We supply drives to food, drink and drug plants, where painted motors rust under the hose. We need a stainless steel washdown DC motor that replaces them on existing gearboxes, pumps and controllers.

1. Volume: 3,000 a year.
2. Output: 0.75 hp (560 W) continuously at 1,750 rpm ± 10 %, in both directions, in air of up to 40 °C.
3. Supply: existing thyristor controllers, 90 V DC, 9 A mean at most. They set the speed by the voltage and limit the current.
4. Cleaning: hosed daily with acid and caustic. IP56, with no painted metal outside. Water that gathers inside can be let out without dismantling.
5. Mounting: by the face alone or by the feet.
   - NEMA 56C face: pilot 114.3 mm, four 3/8-16 threads on 149.2 mm at 45°, outside 165 mm at most.
   - Shaft: 15.875 mm, standing 52.3 mm out of the face, with a 4.76 mm key.
   - NEMA 56 feet: axis 88.9 mm high, bolts 123.8 mm across and 76.2 mm along, the first pair 69.9 mm behind the shaft's shoulder.
6. Shaft load: 400 N radial at 30 mm from the face, and 200 N thrust either way.
7. Conduit: a 1/2 inch fitting (22.2 mm hole), facing any of four ways as the site needs. People lean on it: 30 N·m of bending.
8. Service: parts that wear are checked and changed from outside, without uncoupling the motor or undoing wires, at 1,500 hours or more.
9. Safety: a 12 mm test finger reaches no moving part except the shaft.
10. Size: 430 mm long at most with its shaft, and 27 kg at most.

We machine, form sheet, weld, wind and assemble. Suppliers offer castings, forgings, plastic and rubber mouldings, stampings, extrusions, sintered parts, springs, plating and catalogue parts.

**Design reasoning**

**What the numbers ask**

- Torque: 0.75 hp is 559 W, and 559 W / (2π × 1,750 / 60) = 3.05 N·m.
- Heat: about 7.5 A at 90 V is 675 W in, so on smooth current 115 W must leave a sealed body. Thyristor ripple makes the winding's share 1.4² = 1.96 times as great; the total is still to be worked out.
- Wire heating: thyristor current has a form factor of about 1.4, so the leads are sized for 10.5 A rms.
- Front bearing: its middle lies 17.5 mm behind the face and the rear one's 295 mm. The radial load gives 400 × 325 / 277.5 = 468 N.
- Hung by its face, the motor pulls on the front joint with its whole weight: 242 N × 0.115 m = 28 N·m, or 28 / (2 × 0.125) = 112 N in each upper tie bolt, only 5 MPa.

**Main choices**

| Question | Taken | Alternative | Why it loses |
|---|---|---|---|
| Field | Ferrite magnets | Wound field | Its coils add heat inside a sealed body |
| Flux return | Mild steel ring inside a stainless tube | Steel frame as its own yoke | It needs paint |
| Cooling | Shaft fan under a cover | Still air | About 0.15 m² at 7 W/m²K: 115 W gives a 110 K rise at the skin, and the armature is hotter |
| Holding the ends | Four long bolts outside the tube | Screws into the tube's ends | The wall is 2.5 mm, too thin for an M6 thread |
| Conduit box | On a neck above the brushes | Behind the motor | An 88 mm box makes 390 mm into 478 mm; the limit is 430 |

**Making 3 N·m within 9 A**

The core is 88 mm across and 128 mm long, and the magnets span 130° with a 1 mm air gap. At about 0.36 T, a pole's area of 44.5 × 2.27 × 128 = 12,900 mm² carries 4.7 mWb. This flux is an estimate to be tested.

The 32 coils of 9 turns give 576 conductors in two paths. Torque per ampere is 0.0047 × 576 / 2π = 0.43 N·m, so the load takes 7.1 A, and losses bring it to about 7.5 A. A core only 100 mm long with the same winding would need 9.1 A before losses. At the form factor of 1.4, wire of 1.18 mm carries 5.25 A rms per path, or 4.8 A/mm².

Half the flux returns through each side of the ring. Its wall is 10.4 mm, so over the magnets' 154 mm the density is 0.00235 / (0.0104 × 0.154) = 1.47 T. Each further millimetre of wall would add about 0.7 kg.

**Keeping brushes, poles and feet in line**

One bore of 137 mm, cut after the base is welded on, centres the ring and both endshields. A 3 mm pin in each end of the ring enters a 3.4 mm notch in that endshield. At 65 mm radius the play is ± 0.2 mm, or ± 0.2°. This sets the brushes to neutral and the face square to the feet at every assembly.

The feet reach 50 mm behind their rear bolts. At 10 mm the centre of mass would lie only about 5 mm inside their rear edge, and the motor would have to be steadied until it is bolted down. The longer feet put it 5 + 40 = 45 mm inside and add about 0.2 kg.

**A shaft that may grow**

The front 6205 bearing takes thrust both ways. Its inner ring lies between a collar and a circlip. Its outer ring stands 0.3 mm proud of the hub, so a 4 mm lock plate nips it against a shoulder. The rear 6203 slides in its seat against a wave washer. At the stub's shoulder, bending is 400 × 25.2 = 10.1 N·m, or 26 MPa on 15.875 mm.

**Keeping the hose out**

FKM O-rings or gaskets close the fixed joints, and double-lip seals close both shaft exits. The seals' stainless cases are covered in rubber, because bare ones need a sealing lacquer, and the brief allows no painted metal outside. The frame's 2 mm cord lies in 1.5 mm of room, so it is squeezed by about a quarter. Cold water on a hot motor lowers the pressure inside, so two membrane breathers admit air. A drain plug sits at the bottom of each endshield. A third empties the conduit box, which would otherwise hold its water: it sits level with the floor in the wall across from the conduit, within reach whichever way the box faces.

**Brushes from outside, conduit from any side**

Each brush slides in a brass guide inside a phenolic tube, under a slotted cap. Unscrewing the cap frees it. The pressure is 5 N / (16 × 8) mm² = 39 kPa when new, and 20 kPa after 12 mm of wear, so the life test must run that far.

The box has a hole that fits four flats on the neck, so it faces four ways and can't turn. A C-shaped clip enters the neck's groove, and two M5 screws in it jack the box down. At 1.5 N·m above the drag of its locking patch, each gives about 1.5 kN, so the box tips at 3,000 × 19 mm = 57 N·m. The leads have enough slack for half a turn.

**Materials and processes at 3,000 a year**

| Pieces | Material | Process | What it asks of the shape |
|---|---|---|---|
| Endshields, conduit box | 304 | Investment casting, machining | Even walls, stock on fits |
| Frame | 304 tube | Turned; bored after welding | Stock in the bore |
| Base, fan cover, lid | 304 sheet | Pressed from laser-cut blanks | Bend radii over one thickness |
| Box clip; lock plate | 304; S235, zinc plated | Laser cutting | Flat outline |
| Flux ring | S235 tube, zinc plated | Turning, drilling | 0.1 mm glue gaps |
| Magnets | Ferrite | Pressed, fired, ground | One section |
| Shaft | 303 | Turned, milled, ground | Steps that fall away from a collar |
| Tie bolts | 304 | Cold heading, rolled thread | Shank at pitch diameter |
| Core | M400-50A | Stamped, interlocked | One outline |
| Liners, end insulators; wedges, sleeves | Aramid; glass-reinforced plastic | Die-cut; sawn | Constant thickness or section |
| Winding | Copper | Machine-wound, varnished | Mouths that pass the wire |
| Commutator | Copper, mica, phenolic | Sawn bars and die-cut mica, moulded together | Dovetails |
| Brush tubes, caps | Phenolic | Compression moulding | Draft, formed threads |
| Brush guides | Brass | Sawn, broached | Straight bore |
| Fan | Glass-filled polypropylene | Injection moulding | Blades along the pull |
| Grommet, lid gasket | FKM | Moulded, die-cut | Simple sections |

Bearings, seals, O-rings, brushes, breathers, plugs, pins, terminals, lead clips, connector, key, circlips, washers and screws are bought.

**Order of assembly**

1. Press the core on the shaft, insulate the slots, press on the commutator, wind, varnish, turn the brush track and balance.
2. Slip on the lock plate, press on both bearings and snap in the front one's circlip.
3. Weld the base to the frame, bore it, bond in ring and magnets, and magnetise.
4. Seat the front bearing in its endshield and tighten the lock screws, then pass the frame over the armature.
5. Wire the rear endshield on the bench, fit it, and tighten the tie bolts evenly.
6. Fit brushes, fan, cover and box. Connect the leads, close the lid, fit the key, and test earth and insulation.

**Check against the brief**

| Need | Verdict |
|---|---|
| 1. Volume | Met: the tools and processes suit 3,000 a year |
| 2. Output and speed | To be tested in both directions, with the winding's temperature in 40 °C air on a thyristor supply; estimated 1,680 rpm cold and 1,780 rpm hot |
| 3. Current | To be tested; about 7.5 A estimated |
| 4. Cleaning, IP56 | To be tested, with a sealed conduit fitting in place; phenolic and FKM need a trial in the plants' caustic. No painted metal outside: met. Draining: met with the feet down, for the motor's body and for the conduit box |
| 5. Mounting | Met. Pilot, threads, shaft, key and feet are drawn to the brief's sizes. The face's rim is 163 mm; its four lugs, which would reach 168 mm across corners, are turned down to 164 mm, which leaves 82 − 76 − 3 = 3 mm of metal outside the M6 threads and 82 − 74.6 − 4.8 = 2.6 mm outside the 3/8-16 ones |
| 6. Shaft load | Met: 26 MPa × about 3 for the stub's sharp shoulder = 78 MPa, against an endurance limit of about 240 MPa; thrust is held both ways, outward by the shaft's collar and inward by a circlip whose groove is good for about 7 kN. With thrust and wave washer the front bearing carries 0.56 × 468 + 1.9 × 270 = 775 N, a rated life of about 56,000 hours |
| 7. Conduit | Met: four ways, tips at 57 N·m against 30 if the screws are tightened to 1.5 N·m above their patches' drag; the neck's groove then sees at most 73 + 28 = 101 MPa, and yields at 205 |
| 8. Service | Access met for the brushes; missed for bearings and seals, which need the motor uncoupled and opened: will the buyer accept this? 1,500 hours to be tested, with 12 mm of brush to wear |
| 9. Test finger | Met: inlet slots 5 mm, gap round the cover's rim 9 mm at most |
| 10. Size | Met: 390 mm of 430, 24.7 kg of 27 |

Weak spots that I accept, but for the changes named:

- There is no thermal protector; the controller's current limit guards the winding. At low speed the fan hardly blows, so a thermostat by the brushes must trip a contactor in the controller's supply that is reset by hand, lest the motor restart as it cools; the thermostat's setting needs tests at stall and low speed, and it takes two more leads. This protection is missed until its place, the leads' way past the commutator, two more holes in the grommet and two more poles in the box are worked out.
- The core's slots are straight, so torque may pulse at low speed.
- The 303 shaft machines freely but resists pitting less well than 304, and pits under a seal's lip would let water in. This stays open until a trial in the plants' acid; if it pits, the shaft must be 304.
- If the motor is turned on its face mounting, the drain plugs no longer lie lowest. Will the buyer turn any? Then each endshield and the conduit box need plugs for that position too.

The model that follows doesn't have the thermostat yet. That, the open tests and the buyer's two answers hold up its release.

design.py (build123d, millimetres) builds the pieces and their assembly, and ends with product, the parts list, where each made piece names the folder of its shop programs. Its other words: bodies: what moves as one, the first standing still; joins: how the copies of a body hold; joints: a tree, each at 0 in the pose drawn; order: each copy with the way it comes from, and how far; show: about six seconds of the product at work; stands: false if it is held, hung or bolted down; mounted: what a wall, door or bench holds; in_place: wound, tied or threaded where it sits; yearly: how many are made in a year; spec: the ratings, loads, sizes and flows of such a product; harnesses: wires and cables with their ends, holds and runs, cut to length; tolerances: datums, sizes and fits that matter, by piece. Part 1 of 2:

FILE: design.py
"""Stainless washdown permanent-magnet DC motor: 560 W, 90 V, 1750 rpm, NEMA 56C with feet."""
from itertools import pairwise
from math import cos, hypot, pi, radians, sin, sqrt, tan

from build123d import *

# Names that end in _X are places along the shaft, from the mounting face. Round pieces are built about z.

# NEMA 56C face and shaft, NEMA 56 feet
AXIS_H = 88.9
PILOT_D, PILOT_H = 114.3, 4
FACE_CIRCLE, FACE_TAP = 149.2, (9.525, 25.4 / 16, 14)  # 3/8-16; a tapped hole is (size, pitch, depth)
STUB_D, STUB_X, SHOULDER_X = 15.875, 52.3, 4.8
KEY_W, KEY_L, KEYSEAT_L, KEYSEAT_FLOOR = 4.76, 35, 38, 5.2
KEYSEAT_W, FACE_SINK_D = KEY_W - 0.02, 11  # a P9 seat for the 3/16 inch key
FOOT_ACROSS, FOOT_ALONG, FOOT_FIRST, FOOT_SLOT = 123.8, 76.2, 69.9, (31, 8.7)

# Frame, base and tie bolts
FRAME_D, FRAME_L, FRONT_X = 142, 222, -32
REAR_X, MIDDLE_X = FRONT_X - FRAME_L, FRONT_X - FRAME_L / 2
FRAME_BORE, MOUTH_D, MOUTH_L = 137, 139, 3
SPIGOT_D, SPIGOT_L, SHIELD_BORE = FRAME_BORE - 0.1, 12, 129
CORD, GROOVE_D, GROOVE_W, GROOVE_AT = 2, 134, 2.8, 5  # O-ring cord and its groove in a spigot
NOTCH_W, NOTCH_L = 3.4, 4  # in each spigot, for the flux ring's index pin
DRAIN_TAP, DRAIN_HEAD, DRAIN_L, FRONT_DRAIN_X = (8, 1, 12), (7, 4.5), 8, -24  # a plug at the bottom of each endshield and of the conduit box
BASE_T, BASE_W, BASE_L, BASE_CORNER, BASE_BEND = 3, 165, 97, 12, 4
BASE_BACK = 40  # the feet reach so much further behind their bolts than ahead of them, to hold the centre of mass
LEG_Y, LEG_LEAN, RELIEF_H, RELIEF_L, RELIEF_RAMP = 40, 9, 1.5, 52, 4
BASE_X = SHOULDER_X - FOOT_FIRST - FOOT_ALONG / 2
TIE_CIRCLE, TIE_L, TIE_SHANK, TIE_THREAD_L, TIE_HEAD, TIE_HOLE = 152, 240, 5.35, 76, (10, 4), 7
TIE_TAP = (6, 1, 11)

# Bearings and lip seals as (bore, outside, width), each placed by its rear face
FRONT_BEARING, FRONT_BEARING_X, FRONT_RING_D = (25, 52, 15), -25, 33.6  # 6205
REAR_BEARING, REAR_BEARING_X, REAR_RING_D = (17, 40, 12), -301, 24.4  # 6203
FRONT_SEAL, REAR_SEAL = (24, 35, 7), (15, 30, 7)
SEAL_STOP, SEAL_MOUTH, SEAL_CONE = (2, 1.5), (0.35, 1.2), (21.5, 2.5)  # a seat's shoulder and lead-in, and the shaft's lead-in, to DIN 3760
WAVE_D, WAVE_BORE, WAVE_T, WAVE_H = 39.6, 33.2, 0.5, 1.9
FRONT_CIRCLIP, FAN_CIRCLIP = (23.9, 1.2, 3, 4.4), (13.4, 1, 2.1, 3.5)  # DIN 471: groove, thickness, back, lugs

# Front endshield
FLANGE_D, FLANGE_RIM, SKIRT_D, BOSS_R, BOSS_FOOT = 163, 2.5, 148, 7.5, 32
LUG_D = 164  # the lugs are turned down to this, as a C face may have 165
DISH_D, DISH_X = 106, 1.5
WEB_X, FRONT_HUB_D, CIRCLIP_ROOM, RIB_T, RIB_X, CAST_FILLET = -4.5, 62, 45, 3, -16.5, 2
LOCK_CIRCLE, LOCK_BOSS_D, LOCK_TAP, LOCK_T, LOCK_EAR_R, LOCK_HOLE = 100, 11, (5, 0.8, 10.5), 4, 9, 5.5
FRONT_HUB_X = FRONT_BEARING_X + 0.3  # the bearing stands proud of hub and bosses, so that the lock plate nips it

# Rear endshield; depths are from its joint face
CUP_D, CUP_L, CUP_CORNER = 143, 44, 8
EAR_T, EAR_R, EAR_FOOT, SCALLOP_R, SCALLOP_DEPTH = 8.5, 7, 31, 16, 3
PAD_R, PAD_L, BRUSH_PAD_W, TOP_PAD_W = 73.5, 42, 58, 42
BRUSH_DEPTH, RIB_R = 21, 75
BRUSH_X = REAR_X - BRUSH_DEPTH
CUP_WALL, REAR_HUB_D, REAR_HUB_L, RIBS, RIB_L = 5, 50, 58, 12, 49
POST_CIRCLE, POST_D, POST_L, POST_TAP, POSTS = 143, 9, 77, (4, 0.7, 10.5), 3
NECK_D, NECK_H, NECK_SPIGOT, NECK_FLATS, NECK_BORE, NECK_GROOVE, NECK_HEAD = 38, 84, 26, 22, 15, 19, 3
NECK_RING, NECK_RING_W, NECK_RING_DEPTH = 28, 2.8, 1.5  # the O-ring's groove in the neck's shoulder
BREATHER_TAP, BREATHER_HEAD, BREATHER_RING, BREATHER_SEAT = (8, 1.25), (13, 5.5), (8, 1.5), (12, 1.15)
REAR_BREATHER = (52, 105)  # radius and angle, between two ribs

# Field and armature
RING_D, RING_BORE, RING_L = FRAME_BORE - 0.2, 116, FRAME_L - 2 * SPIGOT_L - 2
RING_RIB_D, RING_RIB_W = 112, 2  # stops the magnets from both ends
PIN_D, PIN_L, INDEX_R, INDEX_OUT = 3, 16, 65, 4.5  # spring pins, and how far an index pin stands out of the ring
MAGNET_D, MAGNET_BORE, MAGNET_L, MAGNET_ARC = RING_BORE - 0.2, 90, 76, 130
CORE_D, CORE_BORE, CORE_L = 88, 28, 128
CORE_AHEAD = 14  # of the frame's middle; core and magnets so bring the weight over the feet
CORE_X = MIDDLE_X + CORE_AHEAD
SLOTS, TOOTH_W, SLOT_ROOT, SLOT_ROOF, SLOT_MOUTH = 16, 5, 29, 40.5, 3  # SLOT_ROOT: the centre of a slot's round bottom
SLOT_R = SLOT_ROOT * sin(pi / SLOTS) - TOOTH_W / 2
LINER_T, LINER_OUT, WEDGE_T, WEDGE_H, INSULATOR_T, INSULATOR_BORE = 0.25, 3, 0.8, 3.5, 1.5, 32
SLOT_L, WEDGE_R = CORE_L + 2 * (INSULATOR_T + LINER_OUT), SLOT_ROOF - WEDGE_T
END_TURN_L, SLEEVE_D, SLEEVE_AT = 26, 36, CORE_L / 2 + INSULATOR_T
COIL_TURNS, WIRE_D = 9, 1.18
BARS, COMM_D, COMM_X, BAR_L, BAR_GAP = 32, 56, -285, 34, 0.8
TRACK_L, RISER_D, RISER_SLOT, MICA_R, UNDERCUT = 29, 61, (2.4, 1.3), 24, 0.8  # a riser's slot takes two coil ends
BAR_ROOT, DOVETAIL_R, DOVETAIL_W = 24.5, 22.2, (1.5, 2.4)
COMM_BORE, COMM_LIP, HUB_R = 22, 2, 24.8

# Fan and its cover
FAN_D, FAN_DISC_D, FAN_X, FAN_L, FAN_WALL, BLADES = 124, 104, -314, 16, 2.5, 12
FAN_SEAT, FAN_FLATS, FAN_HUB_D, FAN_CIRCLIP_X = 14, 12, 20, FAN_X - FAN_L - 0.1
FAN_TIGHT = 0.08  # the hub is pressed on; its bore is broached, so as to have no draft
COVER_D, COVER_X, COVER_L, COVER_T, COVER_CORNER = 157, -296, 42, 1, 12
DIMPLE_R, DIMPLE_SLOPE, COVER_HOLE = 7.5, 40, 4.5
VENT_RADII, VENT_W, SPOKE_W = (15, 24, 33, 42, 51), 5, 6

# Shaft: each step's diameter and the place where it ends, from the drive end; press seats carry their interference
# The seats of core and commutator are knurled, and drawn plain
SHAFT_END_X, COLLAR_D, WAIST_D, CENTRE_D = -333, 31, 26, 5
SHAFT_STEPS = [(STUB_D, SHOULDER_X), (FRONT_SEAL[0], -7), (FRONT_BEARING[0] + 0.01, FRONT_BEARING_X),
               (COLLAR_D, CORE_X + CORE_L / 2), (CORE_BORE + 0.02, CORE_X - CORE_L / 2), (WAIST_D, COMM_X + BAR_L + COMM_LIP),
               (COMM_BORE + 0.04, REAR_BEARING_X + REAR_BEARING[2]), (REAR_BEARING[0] + 0.01, REAR_BEARING_X - 1),
               (REAR_SEAL[0], FAN_X), (FAN_SEAT, SHAFT_END_X)]
SHAFT_GROOVES = [(FRONT_CIRCLIP[0], FRONT_BEARING_X + FRONT_BEARING[2], FRONT_CIRCLIP[1] + 0.1),
                 (FAN_CIRCLIP[0], FAN_CIRCLIP_X - FAN_CIRCLIP[1] - 0.1, FAN_CIRCLIP[1] + 0.1)]  # diameter, rear wall, width
FRONT_SLEEVE, REAR_SLEEVE = (COLLAR_D + 0.2, 30), (WAIST_D + 0.2, 54)  # bore and length

# Brush gear; its pieces have their origin on the guide's outer end, with z pointing away from the shaft
GUIDE_R, GUIDE, GUIDE_WALL, GUIDE_CORNER = 70, (24, 16, 40), 4, 4
BRUSH, BRUSH_PLAY, PLATE, PLATE_EAR_L, PLATE_EAR_SET = (16, 8, 26), 0.15, (19, 11, 0.8), 9, 0.15
SPRING_ROOM = GUIDE_R - COMM_D / 2 - BRUSH[2]
TERMINAL_AT, ANCHOR_AT, ANCHOR_D, ANCHOR_DEPTH, TERMINAL_TAP = 32, 12, 4, 0.7, (3, 0.5)
HOLDER_R, HOLDER, HOLDER_SCREWS = 78.5, (38, 56), 44.4
HOLDER_TOP = HOLDER_R - GUIDE_R
TUBE_D, TUBE_L, TUBE_SEAT_R, HOLDER_HOLE, HOLDER_TAP, HOLDER_SPOT = 31, 24, 68.5, 4.5, (4, 0.7, 5.6), (6, 69)
TUBE_HOLE, TUBE_SEAT_D, TUBE_RING = TUBE_D + 0.5, TUBE_D + 1.5 * CORD, TUBE_D - 1
CAP_D, CAP_T, CAP_SLOT = 34, 2.5, (13, 1.6, 1.5)
CAP_THREAD, CAP_RING, CAP_SEAT_D, CAP_SEAT_DEPTH = (24, 1.5), (25, 2.5), 31, 1.6
CAP_GAP = 0.4  # the cap stops on the brush plate, and so clamps it on the guide

# Conduit box and lid
BOX_W, BOX_H, BOX_DRAFT, BOX_SCREWS = 88, 50.5, 1.5, 78
BOX_CORNER = (BOX_W - BOX_SCREWS) / 2
CONDUIT_D, CONDUIT_H, BOX_BREATHER = 22.2, 27.5, (27, 17.5)  # the 7/8 inch hole of a 1/2 inch conduit fitting
BOX_DRAIN = (0, 6.5)  # in the wall across from the conduit, so low that its hole just cuts the floor
BOX_WALL, BOX_PLAY, BOX_SEAT_D, BOX_SEAT_H, BOX_PAD_H, LID_TAP = 3, 0.4, 44, 1, 11, (5, 0.8, 11)
EARTH_AT, BOND_AT, EARTH_TAP, STRIP_AT, STRIP_TAP = (-31, -14), (-31, 14), (4, 0.7, 7), (29, 12), (2.5, 0.45, 6.5)
STRIP_PITCH, STRIP_W, STRIP_WIRE_H, STRIP_WEB, STRIP_PEG_D = 12, 16, 3.5, 3, 5  # the screw connector
GASKET_T, GASKET_GAP, GASKET_W, GASKET_HOLE = 2.5, 2, 88, 70
CLIP_D, CLIP_T, CLIP_MOUTH, CLIP_REACH, CLIP_LIFT = 44, 5, NECK_GROOVE + 0.3, 2, 1
CLIP_SCREWS, CLIP_TAP, CLIP_SCREW_L, CLIP_CUP_D, CLIP_CUP_DEPTH = 32, (5, 0.8), 12, 6, 1  # jack screws and their cups in the box's floor
CLIP_SLOT = CLIP_LIFT + CLIP_T
NECK_TOP = NECK_H + BOX_SEAT_H + BOX_WALL + CLIP_SLOT + NECK_HEAD
BOX_Z = AXIS_H + NECK_H + BOX_SEAT_H
LID_W, LID_H, LID_T, LID_CORNER, LID_BEND, LID_HOLE, PANEL_W, PANEL_H = 92.5, 6.5, 1.2, 7.5, 3.6, 5.5, 68, 1
LID_Z = BOX_Z + BOX_H + GASKET_GAP + LID_T

# Leads, their terminals, their clips and their grommet in the neck
LEAD_WIRE, CABLE_D, LEAD_AMPS = "AWG14 PTFE 600 V", 2.4, 10.5  # 7.5 A from a thyristor controller, at a form factor of 1.4
TONGUE_T, BARREL_AT, BARREL_L, BARREL_R, WASHER_T = 0.8, 7.5, 6, 2, 0.5
GROMMET_D, GROMMET_L, GROMMET_WALL, GROMMET_PLUG, CABLE_CIRCLE = NECK_BORE + 0.6, NECK_TOP - SHIELD_BORE / 2 + 1, 2, 3, 8
SHIELD_BOND, PAD_D = (0, 42, -27), 10  # the earth lead's boss inside the rear endshield, and the diameter of all such bosses
P_CLIP_D, P_CLIP_W, P_CLIP_T, P_CLIP_REACH, P_CLIP_HOLE = 3, 9, 0.6, 9.5, 4.3  # for a lead in its sleeve
CUSHION_T, CUSHION_W, LEAD_SQUEEZE = 1.2, 11, 0.3  # cushions and grommet are so much narrower than what they grip
P_CLIP_R = P_CLIP_D / 2 + CUSHION_T + P_CLIP_T
P_CLIP_SPREAD = 30  # a clip's boss stands at this angle to each side of the earth lead's, on the same circle
BRUSH_TO_CLIP, CLIP_TO_GROMMET, BOND_TO_GROMMET = 38, 67, 42  # free lengths inside the motor, too short to reach the armature
# Each lead's loop in the box, which lets the box face any of four ways: its length, and two places in the box that it is led through
LOOPS = {"A1": (95, (8, 12, 42), (24, 34, 27)), "A2": (80, (5, 16, 38), (15, 34, 25)), "PE": (85, (-3, 13, 40), (-9, 32, 25))}

SIDES = (-1, 1)
UP = (Align.CENTER, Align.CENTER, Align.MIN)
DOWN = (Align.CENTER, Align.CENTER, Align.MAX)


def polar(radius, angle):
    return radius * cos(radians(angle)), radius * sin(radians(angle))


def corners(circle):
    """Four places at 45 degrees."""
    return PolarLocations(circle / 2, 4, 45)


def turned(*outline):
    """A solid of revolution about z, from (radius, z) points."""
    with BuildPart() as part:
        with BuildSketch(Plane.XZ):
            Polygon(*outline, align=None)
        revolve(axis=Axis.Z)
    return part.part


def tapped(size, pitch, depth):
    """The room of a blind tapped hole below z = 0: thread, run-out and drill point."""
    core, floor = round(size - pitch, 1) / 2, -depth - 1.6 * pitch
    return turned((0, 0), (size / 2, 0), (size / 2, -depth), (core, -depth), (core, floor), (0, floor - core * tan(radians(20))))


def lugs(diameter, tip_r, foot):
    """A disc with four three-cornered lugs for the tie bolts."""
    root = sqrt(diameter**2 - foot**2) / 2 - 0.5
    with BuildSketch() as lug:
        Polygon((0, 0), (root, -foot / 2), (TIE_CIRCLE / 2 + tip_r * sqrt(2), 0), (root, foot / 2), align=None)
        fillet(lug.vertices().sort_by(Axis.X)[-1], tip_r)
    with BuildSketch() as outline:
        Circle(diameter / 2)
        with corners(0):
            add(lug.sketch)
    return outline.sketch


def spigot():
    """The outline of an endshield's spigot with its O-ring groove, from the joint face outward."""
    r, near, far = SPIGOT_D / 2, GROOVE_AT - GROOVE_W / 2, GROOVE_AT + GROOVE_W / 2
    return [(r, 0), (r, near), (GROOVE_D / 2, near), (GROOVE_D / 2, far), (r, far), (r, SPIGOT_L - 1), (r - 0.5, SPIGOT_L)]


def notch():
    """The room of the notch in a spigot's tip, from the joint face; it lies on the axis of poles and brushes."""
    with BuildPart() as room:
        with Locations((INDEX_R, 0, SPIGOT_L - NOTCH_L)):
            Box(12, NOTCH_W, 2 * NOTCH_L, align=UP)
    return room.part


def drain(radius, z):
    """A plane on the underside of an endshield, facing down."""
    return Plane((0, -radius, z), x_dir=(1, 0, 0), z_dir=(0, -1, 0))


def make_frame():
    """One bore, cut after welding, centres the flux ring and both endshields; each end has a lead-in for its O-ring."""
    with BuildPart() as frame:
        add(turned((FRAME_D / 2, 0), (MOUTH_D / 2, 0), (FRAME_BORE / 2, MOUTH_L), (FRAME_BORE / 2, FRAME_L - MOUTH_L),
                   (MOUTH_D / 2, FRAME_L), (FRAME_D / 2, FRAME_L)))
    return frame.part


def base_form(skin):
    """What lies under the base's lower face (skin 0) or its upper face (skin BASE_T)."""
    lean, wide = tan(radians(LEG_LEAN)), BASE_W / 2 + 15
    leg = LEG_Y - (BASE_T - skin) * hypot(1, lean)
    stations = [(BASE_L / 2 + BASE_BACK + 15, 0), (RELIEF_L / 2 + RELIEF_RAMP, 0), (RELIEF_L / 2, RELIEF_H)]
    with BuildPart() as form:
        for x, lift in stations + [(-x, lift) for x, lift in reversed(stations)]:
            with BuildSketch(Plane.YZ.offset(x)) as section:
                half = [(wide, -15), (wide, lift + skin), (leg - (lift + skin) * lean, lift + skin), (leg - 40 * lean, 40)]
                Polygon(*half, *[(-y, z) for y, z in reversed(half)], align=None)
                with Locations((0, AXIS_H)):
                    Circle(FRAME_D / 2 + BASE_T - skin, mode=Mode.SUBTRACT)  # the saddle
                bends = section.vertices().filter_by(lambda v: 10 < abs(v.X) < wide - 1).group_by(Axis.Y)
                fillet(bends[0], BASE_BEND + BASE_T - skin)
                fillet(bends[-1], BASE_BEND + skin)
        loft(ruled=True)
    return form.part


def make_base():
    with BuildPart() as base:
        add(base_form(BASE_T))
        add(base_form(0), mode=Mode.SUBTRACT)
        with BuildSketch():
            with Locations((-BASE_BACK / 2, 0)):
                RectangleRounded(BASE_L + BASE_BACK, BASE_W, BASE_CORNER)
            with GridLocations(FOOT_ALONG, FOOT_ACROSS, 2, 2):
                SlotOverall(*FOOT_SLOT, rotation=90, mode=Mode.SUBTRACT)
        extrude(amount=AXIS_H, both=True, mode=Mode.INTERSECT)
    return base.part


def front_bore():
    """The outline of the front endshield's bore, from inside outward: bearing seat, room for the circlip, shoulder, seal seat."""
    seat, shoulder = FRONT_BEARING[1] / 2 + 0.005, FRONT_BEARING_X + FRONT_BEARING[2]
    seal, floor = FRONT_SEAL[1] / 2, DISH_X - FRONT_SEAL[2]
    stop, back = seal - SEAL_STOP[0], floor - SEAL_STOP[1]
    return [(seat + 0.5, FRONT_HUB_X), (seat, FRONT_HUB_X + 0.5), (seat, shoulder), (CIRCLIP_ROOM / 2, shoulder), (CIRCLIP_ROOM / 2, back),
            (stop, back), (stop, floor), (seal, floor), (seal, DISH_X - SEAL_MOUTH[1]), (seal + SEAL_MOUTH[0], DISH_X)]


def front_face():
    """The outline of the C face, from the dish over the pilot to the seat."""
    return [(FRONT_SEAL[1] / 2 + 2, DISH_X), (DISH_D / 2 - 1, PILOT_H - 1), (DISH_D / 2, PILOT_H),
            (PILOT_D / 2 - 0.5, PILOT_H), (PILOT_D / 2, PILOT_H - 0.5), (PILOT_D / 2, 0)]


def front_pockets():
    """The hollows between hub, skirt, four ribs and the lock plate's bosses."""
    with BuildPart() as pockets:
        with BuildSketch(Plane.XY.offset(WEB_X)) as outline:
            Circle(SHIELD_BORE / 2)
            Circle(FRONT_HUB_D / 2, mode=Mode.SUBTRACT)
            with PolarLocations(SHIELD_BORE / 4, 4):
                Rectangle(SHIELD_BORE, RIB_T, mode=Mode.SUBTRACT)
            with PolarLocations(LOCK_CIRCLE / 2, 2):
                Circle(LOCK_BOSS_D / 2, mode=Mode.SUBTRACT)
            fillet(outline.vertices(), CAST_FILLET + 0.5)
        extrude(amount=RIB_X - WEB_X)
        fillet(pockets.edges().group_by(Axis.Z)[-1], CAST_FILLET)
    return pockets.part


FRONT_DRAIN, REAR_DRAIN = drain(SKIRT_D / 2, FRONT_DRAIN_X), drain(CUP_D / 2, -BRUSH_DEPTH)


def make_front_endshield():
    with BuildPart() as shield:
        add(turned(*front_bore(), *front_face(), (FLANGE_D / 2, 0), (FLANGE_D / 2, -FLANGE_RIM), (SKIRT_D / 2 - 1, WEB_X - 2),
                   (SKIRT_D / 2 - 1, FRONT_X), *[(r, FRONT_X - z) for r, z in spigot()], (SHIELD_BORE / 2, FRONT_X - SPIGOT_L),
                   (SHIELD_BORE / 2, RIB_X), (FRONT_HUB_D / 2, RIB_X), (FRONT_HUB_D / 2, FRONT_HUB_X)))
        add(front_pockets(), mode=Mode.SUBTRACT)
        with BuildSketch():  # skirt and bosses
            add(lugs(SKIRT_D, BOSS_R, BOSS_FOOT))
            Circle(LUG_D / 2, mode=Mode.INTERSECT)
            Circle(SPIGOT_D / 2, mode=Mode.SUBTRACT)
        extrude(amount=FRONT_X)
        with Locations((0, 0, FRONT_HUB_X)), PolarLocations(LOCK_CIRCLE / 2, 2):
            Cylinder(LOCK_BOSS_D / 2, RIB_X - FRONT_HUB_X, align=UP)
            add(tapped(*LOCK_TAP), rotation=(180, 0, 0), mode=Mode.SUBTRACT)
        with Locations((0, 0, FRONT_X)), corners(TIE_CIRCLE):
            add(tapped(*TIE_TAP), rotation=(180, 0, 0), mode=Mode.SUBTRACT)
        with corners(FACE_CIRCLE):
            add(tapped(*FACE_TAP), mode=Mode.SUBTRACT)
            Cone(0, FACE_SINK_D / 2, FACE_SINK_D / 2, align=DOWN, mode=Mode.SUBTRACT)
        with Locations((0, 0, FRONT_X)):
            add(notch(), rotation=(180, 0, 0), mode=Mode.SUBTRACT)
        with Locations(FRONT_DRAIN):
            Hole(DRAIN_TAP[0] / 2, DRAIN_TAP[2])
    return shield.part


def rear_bore():
    """The outline of the rear endshield's bore, from inside outward: sliding bearing seat, seal seat, shoulder."""
    seat, mouth = REAR_BEARING[1] / 2 + 0.01, REAR_BEARING_X + REAR_BEARING[2] - REAR_X
    seal, floor = REAR_SEAL[1] / 2, REAR_BEARING_X - WAVE_H - REAR_X
    stop, back = seal - SEAL_STOP[0], SEAL_STOP[1] - REAR_HUB_L
    return [(seat + 0.5, mouth), (seat, mouth - 0.5), (seat, floor), (seal + SEAL_MOUTH[0], floor), (seal, floor - SEAL_MOUTH[1]),
            (seal, back), (stop, back), (stop, -REAR_HUB_L)]


def neck_square(play=0):
    """The neck's spigot has four flats: the box goes on facing any of four ways, and can't turn."""
    with BuildSketch() as square:
        Circle((NECK_SPIGOT + play) / 2)
        Rectangle(NECK_FLATS + play, NECK_FLATS + play, mode=Mode.INTERSECT)
    return square.sketch


NECK = Plane((0, 0, -BRUSH_DEPTH), x_dir=(1, 0, 0), z_dir=(0, 1, 0))
P_CLIP_SEATS = [Rot(0, 0, 90 - side * P_CLIP_SPREAD) * Pos(SHIELD_BOND[1], 0, -BRUSH_DEPTH) for side in SIDES]


def rear_casting():
    """The rear endshield before its bores, holes, grooves and notch."""
    floor, mouth = CUP_WALL - CUP_L, rear_bore()[0][1]
    with BuildPart() as cup:
        Cylinder(CUP_D / 2, CUP_L, align=DOWN)
        fillet(cup.edges().sort_by(Axis.Z)[0], CUP_CORNER)
        with BuildSketch(Plane.XY.offset(-RIB_L)) as ribs:
            Circle(REAR_HUB_D / 2)
            with PolarLocations(RIB_R / 2, RIBS):
                Rectangle(RIB_R, RIB_T)
            Rectangle(CUP_D - 1, 2 * RIB_R, mode=Mode.INTERSECT)  # shorter behind the brush tubes
            fillet(ribs.vertices().filter_by(lambda v: hypot(v.X, v.Y) < REAR_HUB_D), CAST_FILLET)
        extrude(amount=RIB_L - CUP_L + CUP_CORNER)
        fillet(cup.edges(Select.NEW), CAST_FILLET / 2)
        with BuildSketch():  # pads under the brush tubes and the neck
            Rectangle(2 * PAD_R, BRUSH_PAD_W)
            Rectangle(TOP_PAD_W, PAD_R, align=(Align.CENTER, Align.MIN))
            Circle(PAD_R, mode=Mode.INTERSECT)
        extrude(amount=-PAD_L)
        with Locations((0, 0, -CUP_L)), corners(CUP_D + 2 * (SCALLOP_R - SCALLOP_DEPTH)):
            Cylinder(SCALLOP_R, CUP_L - EAR_T, align=UP, mode=Mode.SUBTRACT)  # room for a socket
        extrude(lugs(CUP_D, EAR_R, EAR_FOOT), amount=-EAR_T)
        with Locations((0, 0, -POST_L)), PolarLocations(POST_CIRCLE / 2, POSTS, 90):
            Cylinder(POST_D / 2, POST_L - CUP_L + CUP_CORNER - 2, align=UP)
        with Locations(NECK):
            Cylinder(NECK_D / 2, NECK_H, align=UP)
        extrude(NECK * neck_square(), amount=NECK_TOP)
        with Locations(NECK):
            Cylinder(NECK_BORE / 2, NECK_TOP, align=UP, mode=Mode.SUBTRACT)  # for the leads
        add(turned((0, 0), *spigot(), (0, SPIGOT_L)))
        add(turned((0, SPIGOT_L), (SHIELD_BORE / 2, SPIGOT_L), (SHIELD_BORE / 2, floor + 3), (SHIELD_BORE / 2 - 3, floor), (0, floor)), mode=Mode.SUBTRACT)
        add(turned((0, mouth), (REAR_HUB_D / 2, mouth), (REAR_HUB_D / 2, -RIB_L), (REAR_SEAL[1] / 2 + 5, -REAR_HUB_L), (0, -REAR_HUB_L)))
        with Locations(SHIELD_BOND):
            Cylinder(PAD_D / 2, SHIELD_BOND[2] - floor, align=DOWN)
        with Locations(*P_CLIP_SEATS):
            Cylinder(PAD_D / 2, -BRUSH_DEPTH - floor, align=DOWN)  # for the clips that keep the leads off the commutator
        fillet(cup.edges(Select.LAST).group_by(Axis.Z)[0], CAST_FILLET)
        with Locations((0, 0, floor)), GridLocations(sqrt(SHIELD_BORE**2 - HOLDER_SCREWS**2), HOLDER_SCREWS, 2, 2):
            Cylinder(POST_D / 2, POST_D / 2 - BRUSH_DEPTH - floor, align=UP)  # keep the brush tubes' screw holes blind
    return cup.part


def make_rear_endshield():
    with BuildPart() as shield:
        add(rear_casting())
        add(turned((0, rear_bore()[0][1]), *rear_bore(), (0, -REAR_HUB_L)), mode=Mode.SUBTRACT)
        with Locations(NECK.offset(NECK_TOP - NECK_HEAD - CLIP_SLOT)):
            add(make_ring(NECK_GROOVE, NECK_D, CLIP_SLOT), mode=Mode.SUBTRACT)
        with Locations(NECK.offset(NECK_H - NECK_RING_DEPTH)):
            add(make_ring(NECK_RING, NECK_RING + 2 * NECK_RING_W, NECK_RING_DEPTH), mode=Mode.SUBTRACT)
        add(notch(), mode=Mode.SUBTRACT)
        with Locations(REAR_DRAIN):
            Hole(DRAIN_TAP[0] / 2, DRAIN_TAP[2])
        with corners(TIE_CIRCLE):
            Hole(TIE_HOLE / 2, EAR_T)
        with Locations((0, 0, -POST_L)), PolarLocations(POST_CIRCLE / 2, POSTS, 90):
            add(tapped(*POST_TAP), rotation=(180, 0, 0), mode=Mode.SUBTRACT)
        with Locations(SHIELD_BOND):
            add(tapped(*EARTH_TAP), mode=Mode.SUBTRACT)
        with Locations(*P_CLIP_SEATS):
            add(tapped(*POST_TAP), mode=Mode.SUBTRACT)
        with Locations((*polar(*REAR_BREATHER), CUP_WALL - CUP_L)):
            Hole(BREATHER_TAP[0] / 2, CUP_WALL)
        for side in SIDES:
            with Locations(Plane((0, 0, -BRUSH_DEPTH), x_dir=(0, 0, 1), z_dir=(side, 0, 0))):
                with Locations((0, 0, PAD_R)):
                    CounterBoreHole(TUBE_HOLE / 2, TUBE_SEAT_D / 2, PAD_R - TUBE_SEAT_R, 15)  # the brush tube and its O-ring
                with Locations((0, 0, HOLDER_SPOT[1])), GridLocations(1, HOLDER_SCREWS, 1, 2):
                    Cylinder(HOLDER_SPOT[0] / 2, 10, align=UP, mode=Mode.SUBTRACT)
                    add(tapped(*HOLDER_TAP), mode=Mode.SUBTRACT)
    return shield.part


def make_tie_bolt():
    with BuildPart() as bolt:
        add(hex_head(*TIE_HEAD))
        Cylinder(TIE_SHANK / 2, TIE_L - TIE_THREAD_L, align=DOWN)
        with Locations((0, 0, -TIE_L)):
            Cylinder(TIE_TAP[0] / 2, TIE_THREAD_L, align=UP)  # rolled M6
    return bolt.part


def make_lock_plate():
    with BuildPart() as plate:
        with BuildSketch():
            add(lock_plate_outline())
            Circle(CIRCLIP_ROOM / 2, mode=Mode.SUBTRACT)
            with PolarLocations(LOCK_CIRCLE / 2, 2):
                Circle(LOCK_HOLE / 2, mode=Mode.SUBTRACT)
        extrude(amount=-LOCK_T)
    return plate.part


def lock_plate_outline():
    with BuildSketch() as outline:
        Circle(FRONT_HUB_D / 2 + 3)
        SlotCenterToCenter(LOCK_CIRCLE, 2 * LOCK_EAR_R)
        fillet(outline.vertices().filter_by(lambda v: abs(v.X) < LOCK_CIRCLE / 2 - 1), LOCK_EAR_R)
    return outline.sketch


# Pins in the flux ring, by their outer ends: one in each end face on the poles' axis, and one under each magnet's lower edge
INDEX_PINS = [Pos(INDEX_R, 0, side * (RING_L / 2 + INDEX_OUT)) * Rot(90 - 90 * side, 0, 0) for side in SIDES]
MAGNET_PINS = [Rot(0, 0, side * (90 - MAGNET_ARC / 2) - 90) * Pos(RING_D / 2 - 0.3, -side * PIN_D / 2, CORE_AHEAD + end * (RING_RIB_W + MAGNET_L) / 2)
               * Rot(0, 90, 0) for side in SIDES for end in SIDES]


def make_flux_ring():
    with BuildPart() as ring:
        Cylinder(RING_D / 2, RING_L)
        chamfer(ring.edges().sort_by(Axis.Z)[-1], 1)
        Hole(RING_BORE / 2)
        with Locations((0, 0, CORE_AHEAD - RING_RIB_W / 2)):
            add(make_ring(RING_RIB_D, RING_BORE, RING_RIB_W))
        with Locations(*INDEX_PINS, *MAGNET_PINS):
            add(turned((0, 1), (PIN_D / 2, 1), (PIN_D / 2, -PIN_L), (0, -PIN_L - 0.3 * PIN_D)), mode=Mode.SUBTRACT)
    return ring.part


def make_magnet():
    with BuildPart() as magnet:
        with BuildSketch(Plane.XZ.rotated((0, 0, -MAGNET_ARC / 2))):
            with Locations((MAGNET_BORE / 2, 0)):
                Rectangle((MAGNET_D - MAGNET_BORE) / 2, MAGNET_L, align=Align.MIN)
        revolve(axis=Axis.Z, revolution_arc=MAGNET_ARC)
        chamfer(magnet.edges().filter_by(Axis.Z), 1.5)
        chamfer(magnet.edges().filter_by(GeomType.CIRCLE).group_by(SortBy.RADIUS)[-1], 0.8)
    return magnet.part


def shaft_outline():
    """The shaft's outline from the drive end; every step has a lead-in, which is all there is of the smallest."""
    outline = [(STUB_D / 2 - 0.4, STUB_X), (STUB_D / 2, STUB_X - 0.7), (STUB_D / 2, SHOULDER_X),
               (SEAL_CONE[0] / 2, SHOULDER_X), (FRONT_SEAL[0] / 2, SHOULDER_X - SEAL_CONE[1])]
    for (d, z), (after, _) in pairwise(SHAFT_STEPS[1:]):
        low, high, way = min(d, after) / 2, max(d, after) / 2, 1 if after > d else -1
        outline += [(low, z), *[(high - 0.4, z)] * (high - low > 0.8), (high, z - 0.7 * way)][::way]
    return outline + [(FAN_SEAT / 2, SHAFT_END_X + 0.7), (FAN_SEAT / 2 - 0.4, SHAFT_END_X)]


def make_shaft():
    centre = CENTRE_D / 2 / tan(radians(30))
    with BuildPart() as shaft:
        add(turned((0, STUB_X - centre), (CENTRE_D / 2, STUB_X), *shaft_outline(), (CENTRE_D / 2, SHAFT_END_X), (0, SHAFT_END_X + centre)))
        for d, z, width in SHAFT_GROOVES:
            add(turned((d / 2, z), (COLLAR_D, z), (COLLAR_D, z + width), (d / 2, z + width)), mode=Mode.SUBTRACT)
        with BuildSketch(Plane.XZ.offset(-KEYSEAT_FLOOR)):
            with Locations((0, STUB_X)):
                SlotOverall(2 * KEYSEAT_L, KEYSEAT_W, rotation=90)
        extrude(amount=-KEY_W, mode=Mode.SUBTRACT)
        with Locations((0, 0, FAN_X)), PolarLocations(FAN_FLATS / 2 + 2, 2, 90):
            Box(4, FAN_SEAT, FAN_X - SHAFT_END_X, align=DOWN, mode=Mode.SUBTRACT)  # flats that drive the fan
    return shaft.part


def slot_flank(inset, top):
    """A slot's flank along its parallel tooth, from the round bottom outward; the slot lies along +x and is drawn in by inset."""
    radius, lean = SLOT_R - inset, pi / SLOTS
    x, y = SLOT_ROOT - radius * sin(lean), radius * cos(lean)
    return (x, y), (top, y + (top - x) * tan(lean))


def slot(inset, top):
    (x, y), (_, wide) = slot_flank(inset, top)
    with BuildSketch() as section:
        with BuildLine():
            Polyline((x, -y), (top, -wide), (top, wide), (x, y))
            ThreePointArc((x, y), (SLOT_ROOT - SLOT_R + inset, 0), (x, -y))
        make_face()
    return section.sketch


def lamination(bore):
    with BuildSketch() as sheet:
        Circle(CORE_D / 2)
        Circle(bore / 2, mode=Mode.SUBTRACT)
        with PolarLocations(0, SLOTS):
            add(slot(0, SLOT_ROOF), mode=Mode.SUBTRACT)
        with PolarLocations(CORE_D / 2, SLOTS):
            Rectangle(CORE_D - 2 * WEDGE_R, SLOT_MOUTH, mode=Mode.SUBTRACT)
    return sheet.sketch


def make_core():
    with BuildPart() as core:
        extrude(lamination(CORE_BORE), amount=CORE_L / 2, both=True)
    return core.part


def make_end_insulator():
    with BuildPart() as insulator:
        extrude(lamination(INSULATOR_BORE), amount=INSULATOR_T)
    return insulator.part


def make_slot_liner():
    with BuildPart() as liner:
        with BuildSketch():
            add(slot(0, SLOT_ROOF))
            add(slot(LINER_T, SLOT_ROOF), mode=Mode.SUBTRACT)
        extrude(amount=SLOT_L / 2, both=True)
    return liner.part


def wedge_section():
    """A channel whose legs lap down inside the liner."""
    with BuildSketch() as section:
        add(slot(LINER_T, SLOT_ROOF))
        add(slot(LINER_T + WEDGE_T, WEDGE_R), mode=Mode.SUBTRACT)
        Rectangle(2 * (SLOT_ROOF - WEDGE_H), CORE_D, mode=Mode.SUBTRACT)
    return section.sketch


def make_slot_wedge():
    with BuildPart() as wedge:
        extrude(wedge_section(), amount=SLOT_L / 2, both=True)
    return wedge.part


def make_sleeve(bore, length):
    """Insulates the shaft under the end turns, which are wound on to it."""
    return make_ring(bore, SLEEVE_D, length)


def make_winding():
    """The room that 32 lap coils fill: slots, end turns, the cone of leads, and their ends in the risers."""
    near, far, inner, outer = SLOT_L / 2, SLOT_L / 2 + END_TURN_L, SLEEVE_D / 2, SLOT_ROOF - WEDGE_H
    risers, floor = COMM_X + BAR_L - CORE_X, RISER_D / 2 - RISER_SLOT[0]
    with BuildPart() as winding:
        with BuildSketch(Plane.XZ) as ends:
            with Locations((inner, near)):
                Rectangle(outer - inner, END_TURN_L, align=Align.MIN)
            fillet(ends.vertices().group_by(Axis.Y)[-1], 8)
            Polygon((inner, -near), (inner, -far), (COMM_D / 2, risers), (RISER_D / 2, risers), (outer, -far), (outer, -near), align=None)
        revolve(axis=Axis.Z)
        with BuildSketch():
            with PolarLocations(0, SLOTS):
                add(slot(LINER_T, WEDGE_R))
                add(wedge_section(), mode=Mode.SUBTRACT)
        extrude(amount=near, both=True)
        with Locations((0, 0, risers)), PolarLocations(floor + WIRE_D, BARS):
            Box(2 * WIRE_D, RISER_SLOT[1], BAR_L - TRACK_L, align=DOWN)
    return winding.part


def bar_section():
    """The drawn copper profile: dovetail, wedge, and a slot along its back."""
    (neck, foot), lean = DOVETAIL_W, pi / BARS
    with BuildSketch() as section:
        half = [(DOVETAIL_R, foot / 2), (BAR_ROOT, neck / 2), *[(r, r * tan(lean) - BAR_GAP / 2 / cos(lean)) for r in (BAR_ROOT, RISER_D)]]
        Polygon(*[(x, -y) for x, y in half], *reversed(half), align=None)
        Circle(RISER_D / 2, mode=Mode.INTERSECT)
        with Locations((RISER_D / 2, 0)):
            Rectangle(2 * RISER_SLOT[0], RISER_SLOT[1], mode=Mode.SUBTRACT)
    return section.sketch


def make_commutator_bar():
    """Turning the brush track leaves the slotted riser standing."""
    with BuildPart() as bar:
        extrude(bar_section(), amount=BAR_L)
        add(make_ring(COMM_D, 2 * RISER_D, TRACK_L), mode=Mode.SUBTRACT)
    return bar.part


MICAS = [place * Pos(0, BAR_GAP / 2) * Rot(90, 0, 0) for place in PolarLocations(0, BARS, 180 / BARS).locations]


def make_mica():
    """Lies between two bars, undercut along the brush track."""
    with BuildPart() as mica:
        with BuildSketch():
            Polygon((MICA_R, 0), (COMM_D / 2 - UNDERCUT, 0), (COMM_D / 2 - UNDERCUT, TRACK_L), (RISER_D / 2, TRACK_L),
                    (RISER_D / 2, BAR_L), (MICA_R, BAR_L), align=None)
        extrude(amount=BAR_GAP)
    return mica.part


def make_commutator_hub():
    with BuildPart() as hub:
        add(turned((COMM_BORE / 2, -COMM_LIP), (HUB_R - 1, -COMM_LIP), (HUB_R + 0.4, 0), (HUB_R, BAR_L),
                   (HUB_R - 1.5, BAR_L + COMM_LIP), (COMM_BORE / 2, BAR_L + COMM_LIP)))
        with PolarLocations(0, BARS):
            add(make_commutator_bar(), mode=Mode.SUBTRACT)
        with Locations(*MICAS):
            add(make_mica(), mode=Mode.SUBTRACT)
    return hub.part


def fan_bore():
    with BuildSketch() as bore:
        Circle((FAN_SEAT - FAN_TIGHT) / 2)
        Rectangle(FAN_D, FAN_FLATS, mode=Mode.INTERSECT)
    return bore.sketch


def make_fan():
    """The disc lies on z = 0 and faces the endshield; hub and blades rise toward the cover."""
    with BuildPart() as fan:
        Cylinder(FAN_DISC_D / 2, FAN_WALL, align=UP)
        with BuildSketch():
            Circle(FAN_HUB_D / 2)
        extrude(amount=FAN_L, taper=1)
        with BuildSketch():
            with PolarLocations((FAN_D + 2 * FAN_HUB_D) / 4, BLADES):
                Rectangle(FAN_D / 2 - FAN_HUB_D, FAN_WALL - 0.5)
        extrude(amount=FAN_L - 1, taper=1)
        fillet(fan.edges().filter_by_position(Axis.Z, FAN_WALL - 0.1, FAN_WALL + 0.1).filter_by(lambda e: e.is_interior), 0.8)
        extrude(fan_bore(), amount=FAN_L, mode=Mode.SUBTRACT)
    return fan.part


def cover_form(inset):
    """The fan cover's outer face (inset 0) or inner face (inset COVER_T), as a solid that rises from the rim."""
    seat, slope = COVER_X - (REAR_X - POST_L) + COVER_T - inset, radians(DIMPLE_SLOPE)
    r = DIMPLE_R + inset * tan(pi / 4 - slope / 2)
    with BuildPart() as dimple:
        Cone(r, r + 20 * tan(slope), 20, align=UP)
        fillet(dimple.edges().sort_by(Axis.Z)[0], 2 * COVER_T + inset)
    with BuildPart() as form:
        Cylinder(COVER_D / 2 - inset, COVER_L - inset, align=UP)
        fillet(form.edges().sort_by(Axis.Z)[-1], COVER_CORNER - inset)
        with Locations((0, 0, seat)), PolarLocations(POST_CIRCLE / 2, POSTS, 90):
            add(dimple.part, mode=Mode.SUBTRACT)
    return form.part


def vents():
    """The air inlets: (radius, first angle, sweep) of each arc's middle line."""
    ends = [(r, (SPOKE_W + VENT_W) / 2 / r * 180 / pi) for r in VENT_RADII]
    return [(r, 90 * quarter + end, 90 - 2 * end) for r, end in ends for quarter in range(4)]


def make_fan_cover():
    with BuildPart() as cover:
        add(cover_form(0))
        add(cover_form(COVER_T), mode=Mode.SUBTRACT)
        with BuildSketch():
            for r, start, sweep in vents():
                SlotArc(Edge.make_circle(r, start_angle=start, end_angle=start + sweep), VENT_W)
            with PolarLocations(POST_CIRCLE / 2, POSTS, 90):
                Circle(COVER_HOLE / 2)
        extrude(amount=COVER_L, mode=Mode.SUBTRACT)
    return cover.part


def make_brush_guide():
    with BuildPart() as guide:
        with BuildSketch():
            RectangleRounded(*GUIDE[:2], GUIDE_CORNER)
            Rectangle(BRUSH[0] + BRUSH_PLAY, BRUSH[1] + BRUSH_PLAY, mode=Mode.SUBTRACT)
        extrude(amount=-GUIDE[2])
        with Locations(Plane.YZ.offset(GUIDE[0] / 2)), Locations((0, -TERMINAL_AT)):
            Hole(TERMINAL_TAP[0] / 2, GUIDE_WALL)
        with PolarLocations(GUIDE[0] / 2, 2), Locations(Location((0, 0, -ANCHOR_AT), (0, 90, 0))):
            add(turned((0, 0), (ANCHOR_D / 2, 0), (ANCHOR_D / 2, -ANCHOR_DEPTH), (0, -ANCHOR_DEPTH - 0.3 * ANCHOR_D)), mode=Mode.SUBTRACT)  # keys it into the moulding
    return guide.part


def make_brush_tube():
    with BuildPart() as tube:
        with BuildSketch(Plane.XY.offset(HOLDER_TOP)):
            RectangleRounded(HOLDER[0] - 0.5, HOLDER[1] - 0.5, 1.5)
        extrude(amount=-14, taper=-1)
        chamfer(tube.faces().sort_by(Axis.Z)[-1].edges(), 0.8)
        with Locations((0, 0, -GUIDE_R)):
            Cylinder(PAD_R, 2 * HOLDER[0], rotation=(0, 90, 0), mode=Mode.SUBTRACT)  # sits on the curved pad
        add(turned((0, HOLDER_TOP - 2), (TUBE_D / 2 + 0.1, HOLDER_TOP - 2), (TUBE_D / 2 - 0.3, 2 - TUBE_L),
                   (TUBE_D / 2 - 1, -TUBE_L), (0, -TUBE_L)))  # with a lead-in for its O-ring
        with Locations((0, 0, HOLDER_TOP)):
            CounterBoreHole(CAP_THREAD[0] / 2, CAP_SEAT_D / 2, CAP_SEAT_DEPTH, HOLDER_TOP)
            with GridLocations(1, HOLDER_SCREWS, 1, 2):
                Cone(HOLDER_HOLE / 2 - 0.1, HOLDER_HOLE / 2 + 0.1, 12, align=DOWN, mode=Mode.SUBTRACT)
        add(make_brush_guide(), mode=Mode.SUBTRACT)
        Box(BRUSH[0] + 1, BRUSH[1] + 1, GUIDE[2], align=DOWN, mode=Mode.SUBTRACT)
    return tube.part


def make_brush_cap():
    with BuildPart() as cap:
        under, top = HOLDER_TOP + CAP_GAP, HOLDER_TOP + CAP_GAP + CAP_T
        add(turned((0, top), (CAP_D / 2 - 0.1, top), (CAP_D / 2, under), (CAP_THREAD[0] / 2, under), (CAP_THREAD[0] / 2, PLATE[2]),
                   (7, PLATE[2]), (6, under - 2), (0, under - 2)))
        with Locations((0, 0, top)):
            Box(CAP_SLOT[1], CAP_SLOT[0], CAP_SLOT[2], align=DOWN, mode=Mode.SUBTRACT)
    return cap.part


def box_wall(x, z):
    """A plane on the box's leaning outer wall, on the side of the conduit hole."""
    lean = radians(BOX_DRAFT)
    return Plane((x, (BOX_H - z) * tan(lean) - BOX_W / 2, z), x_dir=(1, 0, 0), z_dir=(0, -cos(lean), -sin(lean)))


BOX_DRAIN_SEAT = Rot(0, 0, 180) * box_wall(*BOX_DRAIN).location


def box_room():
    with BuildPart() as room:
        with BuildSketch(Plane.XY.offset(BOX_H)):
            Rectangle(BOX_W - 2 * BOX_WALL, BOX_W - 2 * BOX_WALL)
            with GridLocations(BOX_W, BOX_W, 2, 2):
                RectangleRounded(4 * BOX_CORNER - 1, 4 * BOX_CORNER - 1, BOX_CORNER - 0.5, mode=Mode.SUBTRACT)  # posts for the lid's screws
        extrude(amount=BOX_WALL - BOX_H, taper=BOX_DRAFT)
        fillet(room.faces().sort_by(Axis.Z)[0].edges(), 1)
    return room.part

def box_casting():
    """The conduit box before its tapped holes."""
    with BuildPart() as box:
        with BuildSketch(Plane.XY.offset(BOX_H)):
            RectangleRounded(BOX_W, BOX_W, BOX_CORNER)
        extrude(amount=-BOX_H, taper=BOX_DRAFT)
        fillet(box.faces().sort_by(Axis.Z)[0].edges(), 1.5)
        add(box_room(), mode=Mode.SUBTRACT)
        with Locations((BOX_BREATHER[0], BOX_WALL + 1.5 - BOX_W / 2, BOX_WALL)):
            Box(18, 4, BOX_BREATHER[1] + 5, align=UP)  # thickens the wall for the breather's thread
        with Locations((BOX_DRAIN[0], BOX_W / 2 - BOX_WALL - 2.5, BOX_WALL)):
            Box(14, 6, BOX_DRAIN[1] + 3, align=UP)  # and for the drain plug's
        with Locations((*EARTH_AT, 1), (*BOND_AT, 1), (*STRIP_AT, 1)):
            Cylinder(PAD_D / 2, BOX_PAD_H - 1, align=UP)
        fillet(box.edges(Select.NEW), 1)
        with Locations((*STRIP_AT, 1)), GridLocations(1, STRIP_W - STRIP_PEG_D + 0.6, 1, 2):
            Cylinder(STRIP_PEG_D / 2, BOX_PAD_H + 1.5, align=UP)  # stand between the connector's poles, so that it can't turn
        Cylinder(BOX_SEAT_D / 2, BOX_SEAT_H, align=DOWN)  # sits on the neck's shoulder and its O-ring
        extrude(neck_square(BOX_PLAY), amount=BOX_WALL, both=True, mode=Mode.SUBTRACT)
        with Locations((0, 0, BOX_WALL)), PolarLocations(CLIP_SCREWS / 2, 2):
            Hole(CLIP_CUP_D / 2, CLIP_CUP_DEPTH)
        with Locations(Plane.XZ.offset(BOX_W / 2)), Locations((0, CONDUIT_H)):
            Hole(CONDUIT_D / 2, 10)
    return box.part


def make_conduit_box():
    with BuildPart() as box:
        add(box_casting())
        for place, tap in ((EARTH_AT, EARTH_TAP), (BOND_AT, EARTH_TAP), (STRIP_AT, STRIP_TAP)):
            with Locations((*place, BOX_PAD_H)):
                add(tapped(*tap), mode=Mode.SUBTRACT)
        with Locations((0, 0, BOX_H)), GridLocations(BOX_SCREWS, BOX_SCREWS, 2, 2):
            add(tapped(*LID_TAP), mode=Mode.SUBTRACT)
        with Locations(box_wall(*BOX_BREATHER)):
            Hole(BREATHER_TAP[0] / 2, 10)
        with Locations(BOX_DRAIN_SEAT):
            Hole(DRAIN_TAP[0] / 2, DRAIN_TAP[2])
    return box.part


def lid_form(inset):
    """The lid's outer face (inset 0) or inner face (inset LID_T), as a solid; the lid's top lies on z = 0 round its raised panel."""
    with BuildPart() as form:
        with BuildSketch(Plane.XY.offset(-inset)):
            RectangleRounded(LID_W - 2 * inset, LID_W - 2 * inset, LID_CORNER - inset)
        extrude(amount=inset - LID_H)
        fillet(form.faces().sort_by(Axis.Z)[-1].edges(), LID_BEND - inset)
        with BuildSketch(Plane.XY.offset(-inset)):
            RectangleRounded(PANEL_W, PANEL_W, 5)
        extrude(amount=PANEL_H, taper=68)
    return form.part


def make_lid():
    with BuildPart() as lid:
        add(lid_form(0))
        add(lid_form(LID_T), mode=Mode.SUBTRACT)
        with GridLocations(BOX_SCREWS, BOX_SCREWS, 2, 2):
            Hole(LID_HOLE / 2)
    return lid.part


def make_lid_gasket():
    with BuildPart() as gasket:
        with BuildSketch():
            RectangleRounded(GASKET_W, GASKET_W, BOX_CORNER)
            RectangleRounded(GASKET_HOLE, GASKET_HOLE, BOX_CORNER, mode=Mode.SUBTRACT)
            with GridLocations(BOX_SCREWS, BOX_SCREWS, 2, 2):
                Circle(LID_HOLE / 2, mode=Mode.SUBTRACT)
        extrude(amount=GASKET_T)
    return gasket.part


def make_lead_grommet():
    """Lines the neck, grips the three leads, and shuts the box off from the motor."""
    r, wall = GROMMET_D / 2, GROMMET_WALL
    with BuildPart() as grommet:
        add(turned((0, wall), (r + wall, wall), (r + wall, 0), (r, 0), (r, 2 - GROMMET_L), (r - 0.8, -GROMMET_L),
                   (r - wall, -GROMMET_L), (r - wall, -GROMMET_PLUG), (0, -GROMMET_PLUG)))
        with PolarLocations(CABLE_CIRCLE / 2, 3):
            Hole((CABLE_D - LEAD_SQUEEZE) / 2)
    return grommet.part


def clip_outline():
    leg = (CLIP_D - CLIP_MOUTH) / 2
    with BuildSketch() as outline:
        Circle(CLIP_D / 2)
        Circle(CLIP_MOUTH / 2, mode=Mode.SUBTRACT)
        Rectangle(CLIP_D, CLIP_D, align=(Align.CENTER, Align.MIN), mode=Mode.SUBTRACT)
        with Locations((0, CLIP_REACH / 2)), GridLocations(CLIP_MOUTH + leg, 1, 2, 1):
            Rectangle(leg, CLIP_REACH)
        with Locations((0, CLIP_REACH)), GridLocations(CLIP_MOUTH + leg, 1, 2, 1):
            Circle(leg / 2)
    return outline.sketch


def make_box_clip():
    """A C that slides freely into the neck's groove; its two screws then jack the box down on the shoulder."""
    with BuildPart() as clip:
        extrude(clip_outline(), amount=CLIP_T)
        with PolarLocations(CLIP_SCREWS / 2, 2):
            Hole(CLIP_TAP[0] / 2)
    return clip.part


# Bought parts; rubber is drawn unsqueezed, the frame's O-rings stretched on their grooves, and seal lips at the size of their shaft

def hex_head(flats, height):
    with BuildPart() as head:
        with BuildSketch():
            RegularPolygon(flats / 2, 6, major_radius=False)
        extrude(amount=height)
        add(turned((0, 0), (flats, 0), (flats, height - 0.3 * flats), (0.48 * flats, height), (0, height)), mode=Mode.INTERSECT)
    return head.part


def make_slotted_screw(size, length):
    """A slotted hexagon washer head screw."""
    with BuildPart() as screw:
        add(hex_head(1.6 * size, 0.95 * size))
        Cylinder(1.08 * size, 0.2 * size, align=UP)
        Cylinder(size / 2, length, align=DOWN)
        with Locations((0, 0, size)):
            Box(size / 4, 2 * size, 0.4 * size, align=DOWN, mode=Mode.SUBTRACT)
    return screw.part


def make_round_screw(size, length, head_d, head_h):
    with BuildPart() as screw:
        Cylinder(head_d / 2, head_h, align=UP)
        fillet(screw.edges().sort_by(Axis.Z)[-1], size / 5)
        Cylinder(size / 2, length, align=DOWN)
        with BuildSketch(Plane.XY.offset(head_h)):
            RegularPolygon(0.4 * size, 6, major_radius=False)
        extrude(amount=-head_h / 2, mode=Mode.SUBTRACT)
    return screw.part


def make_breather():
    with BuildPart() as breather:
        add(hex_head(*BREATHER_HEAD))
        add(make_ring(BREATHER_TAP[0], *BREATHER_SEAT), mode=Mode.SUBTRACT)  # for its O-ring
        Cylinder(BREATHER_TAP[0] / 2, 6, align=DOWN)
        Cylinder(2, 6, align=DOWN, mode=Mode.SUBTRACT)  # up to the membrane
    return breather.part


def make_drain_plug():
    with BuildPart() as plug:
        add(hex_head(*DRAIN_HEAD))
        Cylinder(DRAIN_TAP[0] / 2, DRAIN_L, align=DOWN)
    return plug.part


def make_spring_pin():
    with BuildPart() as pin:
        Cylinder(PIN_D / 2, PIN_L, align=DOWN)
        chamfer(pin.edges().filter_by(GeomType.CIRCLE), 0.3)
        Hole(0.3 * PIN_D)
        Box(PIN_D, 0.4, PIN_L, align=(Align.MIN, Align.CENTER, Align.MAX), mode=Mode.SUBTRACT)
    return pin.part


def make_ring(bore, outside, width):
    with BuildPart() as ring:
        Cylinder(outside / 2, width, align=UP)
        Hole(bore / 2)
    return ring.part


def make_inner_ring(bearing, land):
    with BuildPart() as ring:
        add(make_ring(bearing[0], land, bearing[2]))
        with Locations((0, 0, bearing[2] / 2)):
            Torus((bearing[0] + bearing[1]) / 4, (bearing[0] + bearing[1]) / 4 - land / 2 + 0.8, mode=Mode.SUBTRACT)  # raceway
    return ring.part


def make_outer_ring(bearing, land):
    # Balls, cage and seals are drawn as part of this ring
    with BuildPart() as ring:
        add(make_ring(land + 0.6, *bearing[1:]))
        with Locations((0, 0, bearing[2] / 2)):
            Torus((bearing[0] + bearing[1]) / 4, (bearing[0] + bearing[1]) / 4 - land / 2 + 0.78)
    return ring.part


def make_o_ring(bore, cord=CORD):
    with BuildPart() as ring:
        Torus((bore + cord) / 2, cord / 2)
    return ring.part


def make_seal_case(bore, outside, width):
    """The metal case of a shaft seal, inside its rubber; the wet side lies on z = 0."""
    r, o = bore / 2 + 2.5, outside / 2 - 0.8
    with BuildPart() as case:
        add(turned((r, 0.8), (o, 0.8), (o, width), (o - 0.8, width), (o - 0.8, 1.6), (r, 1.6)))
    return case.part
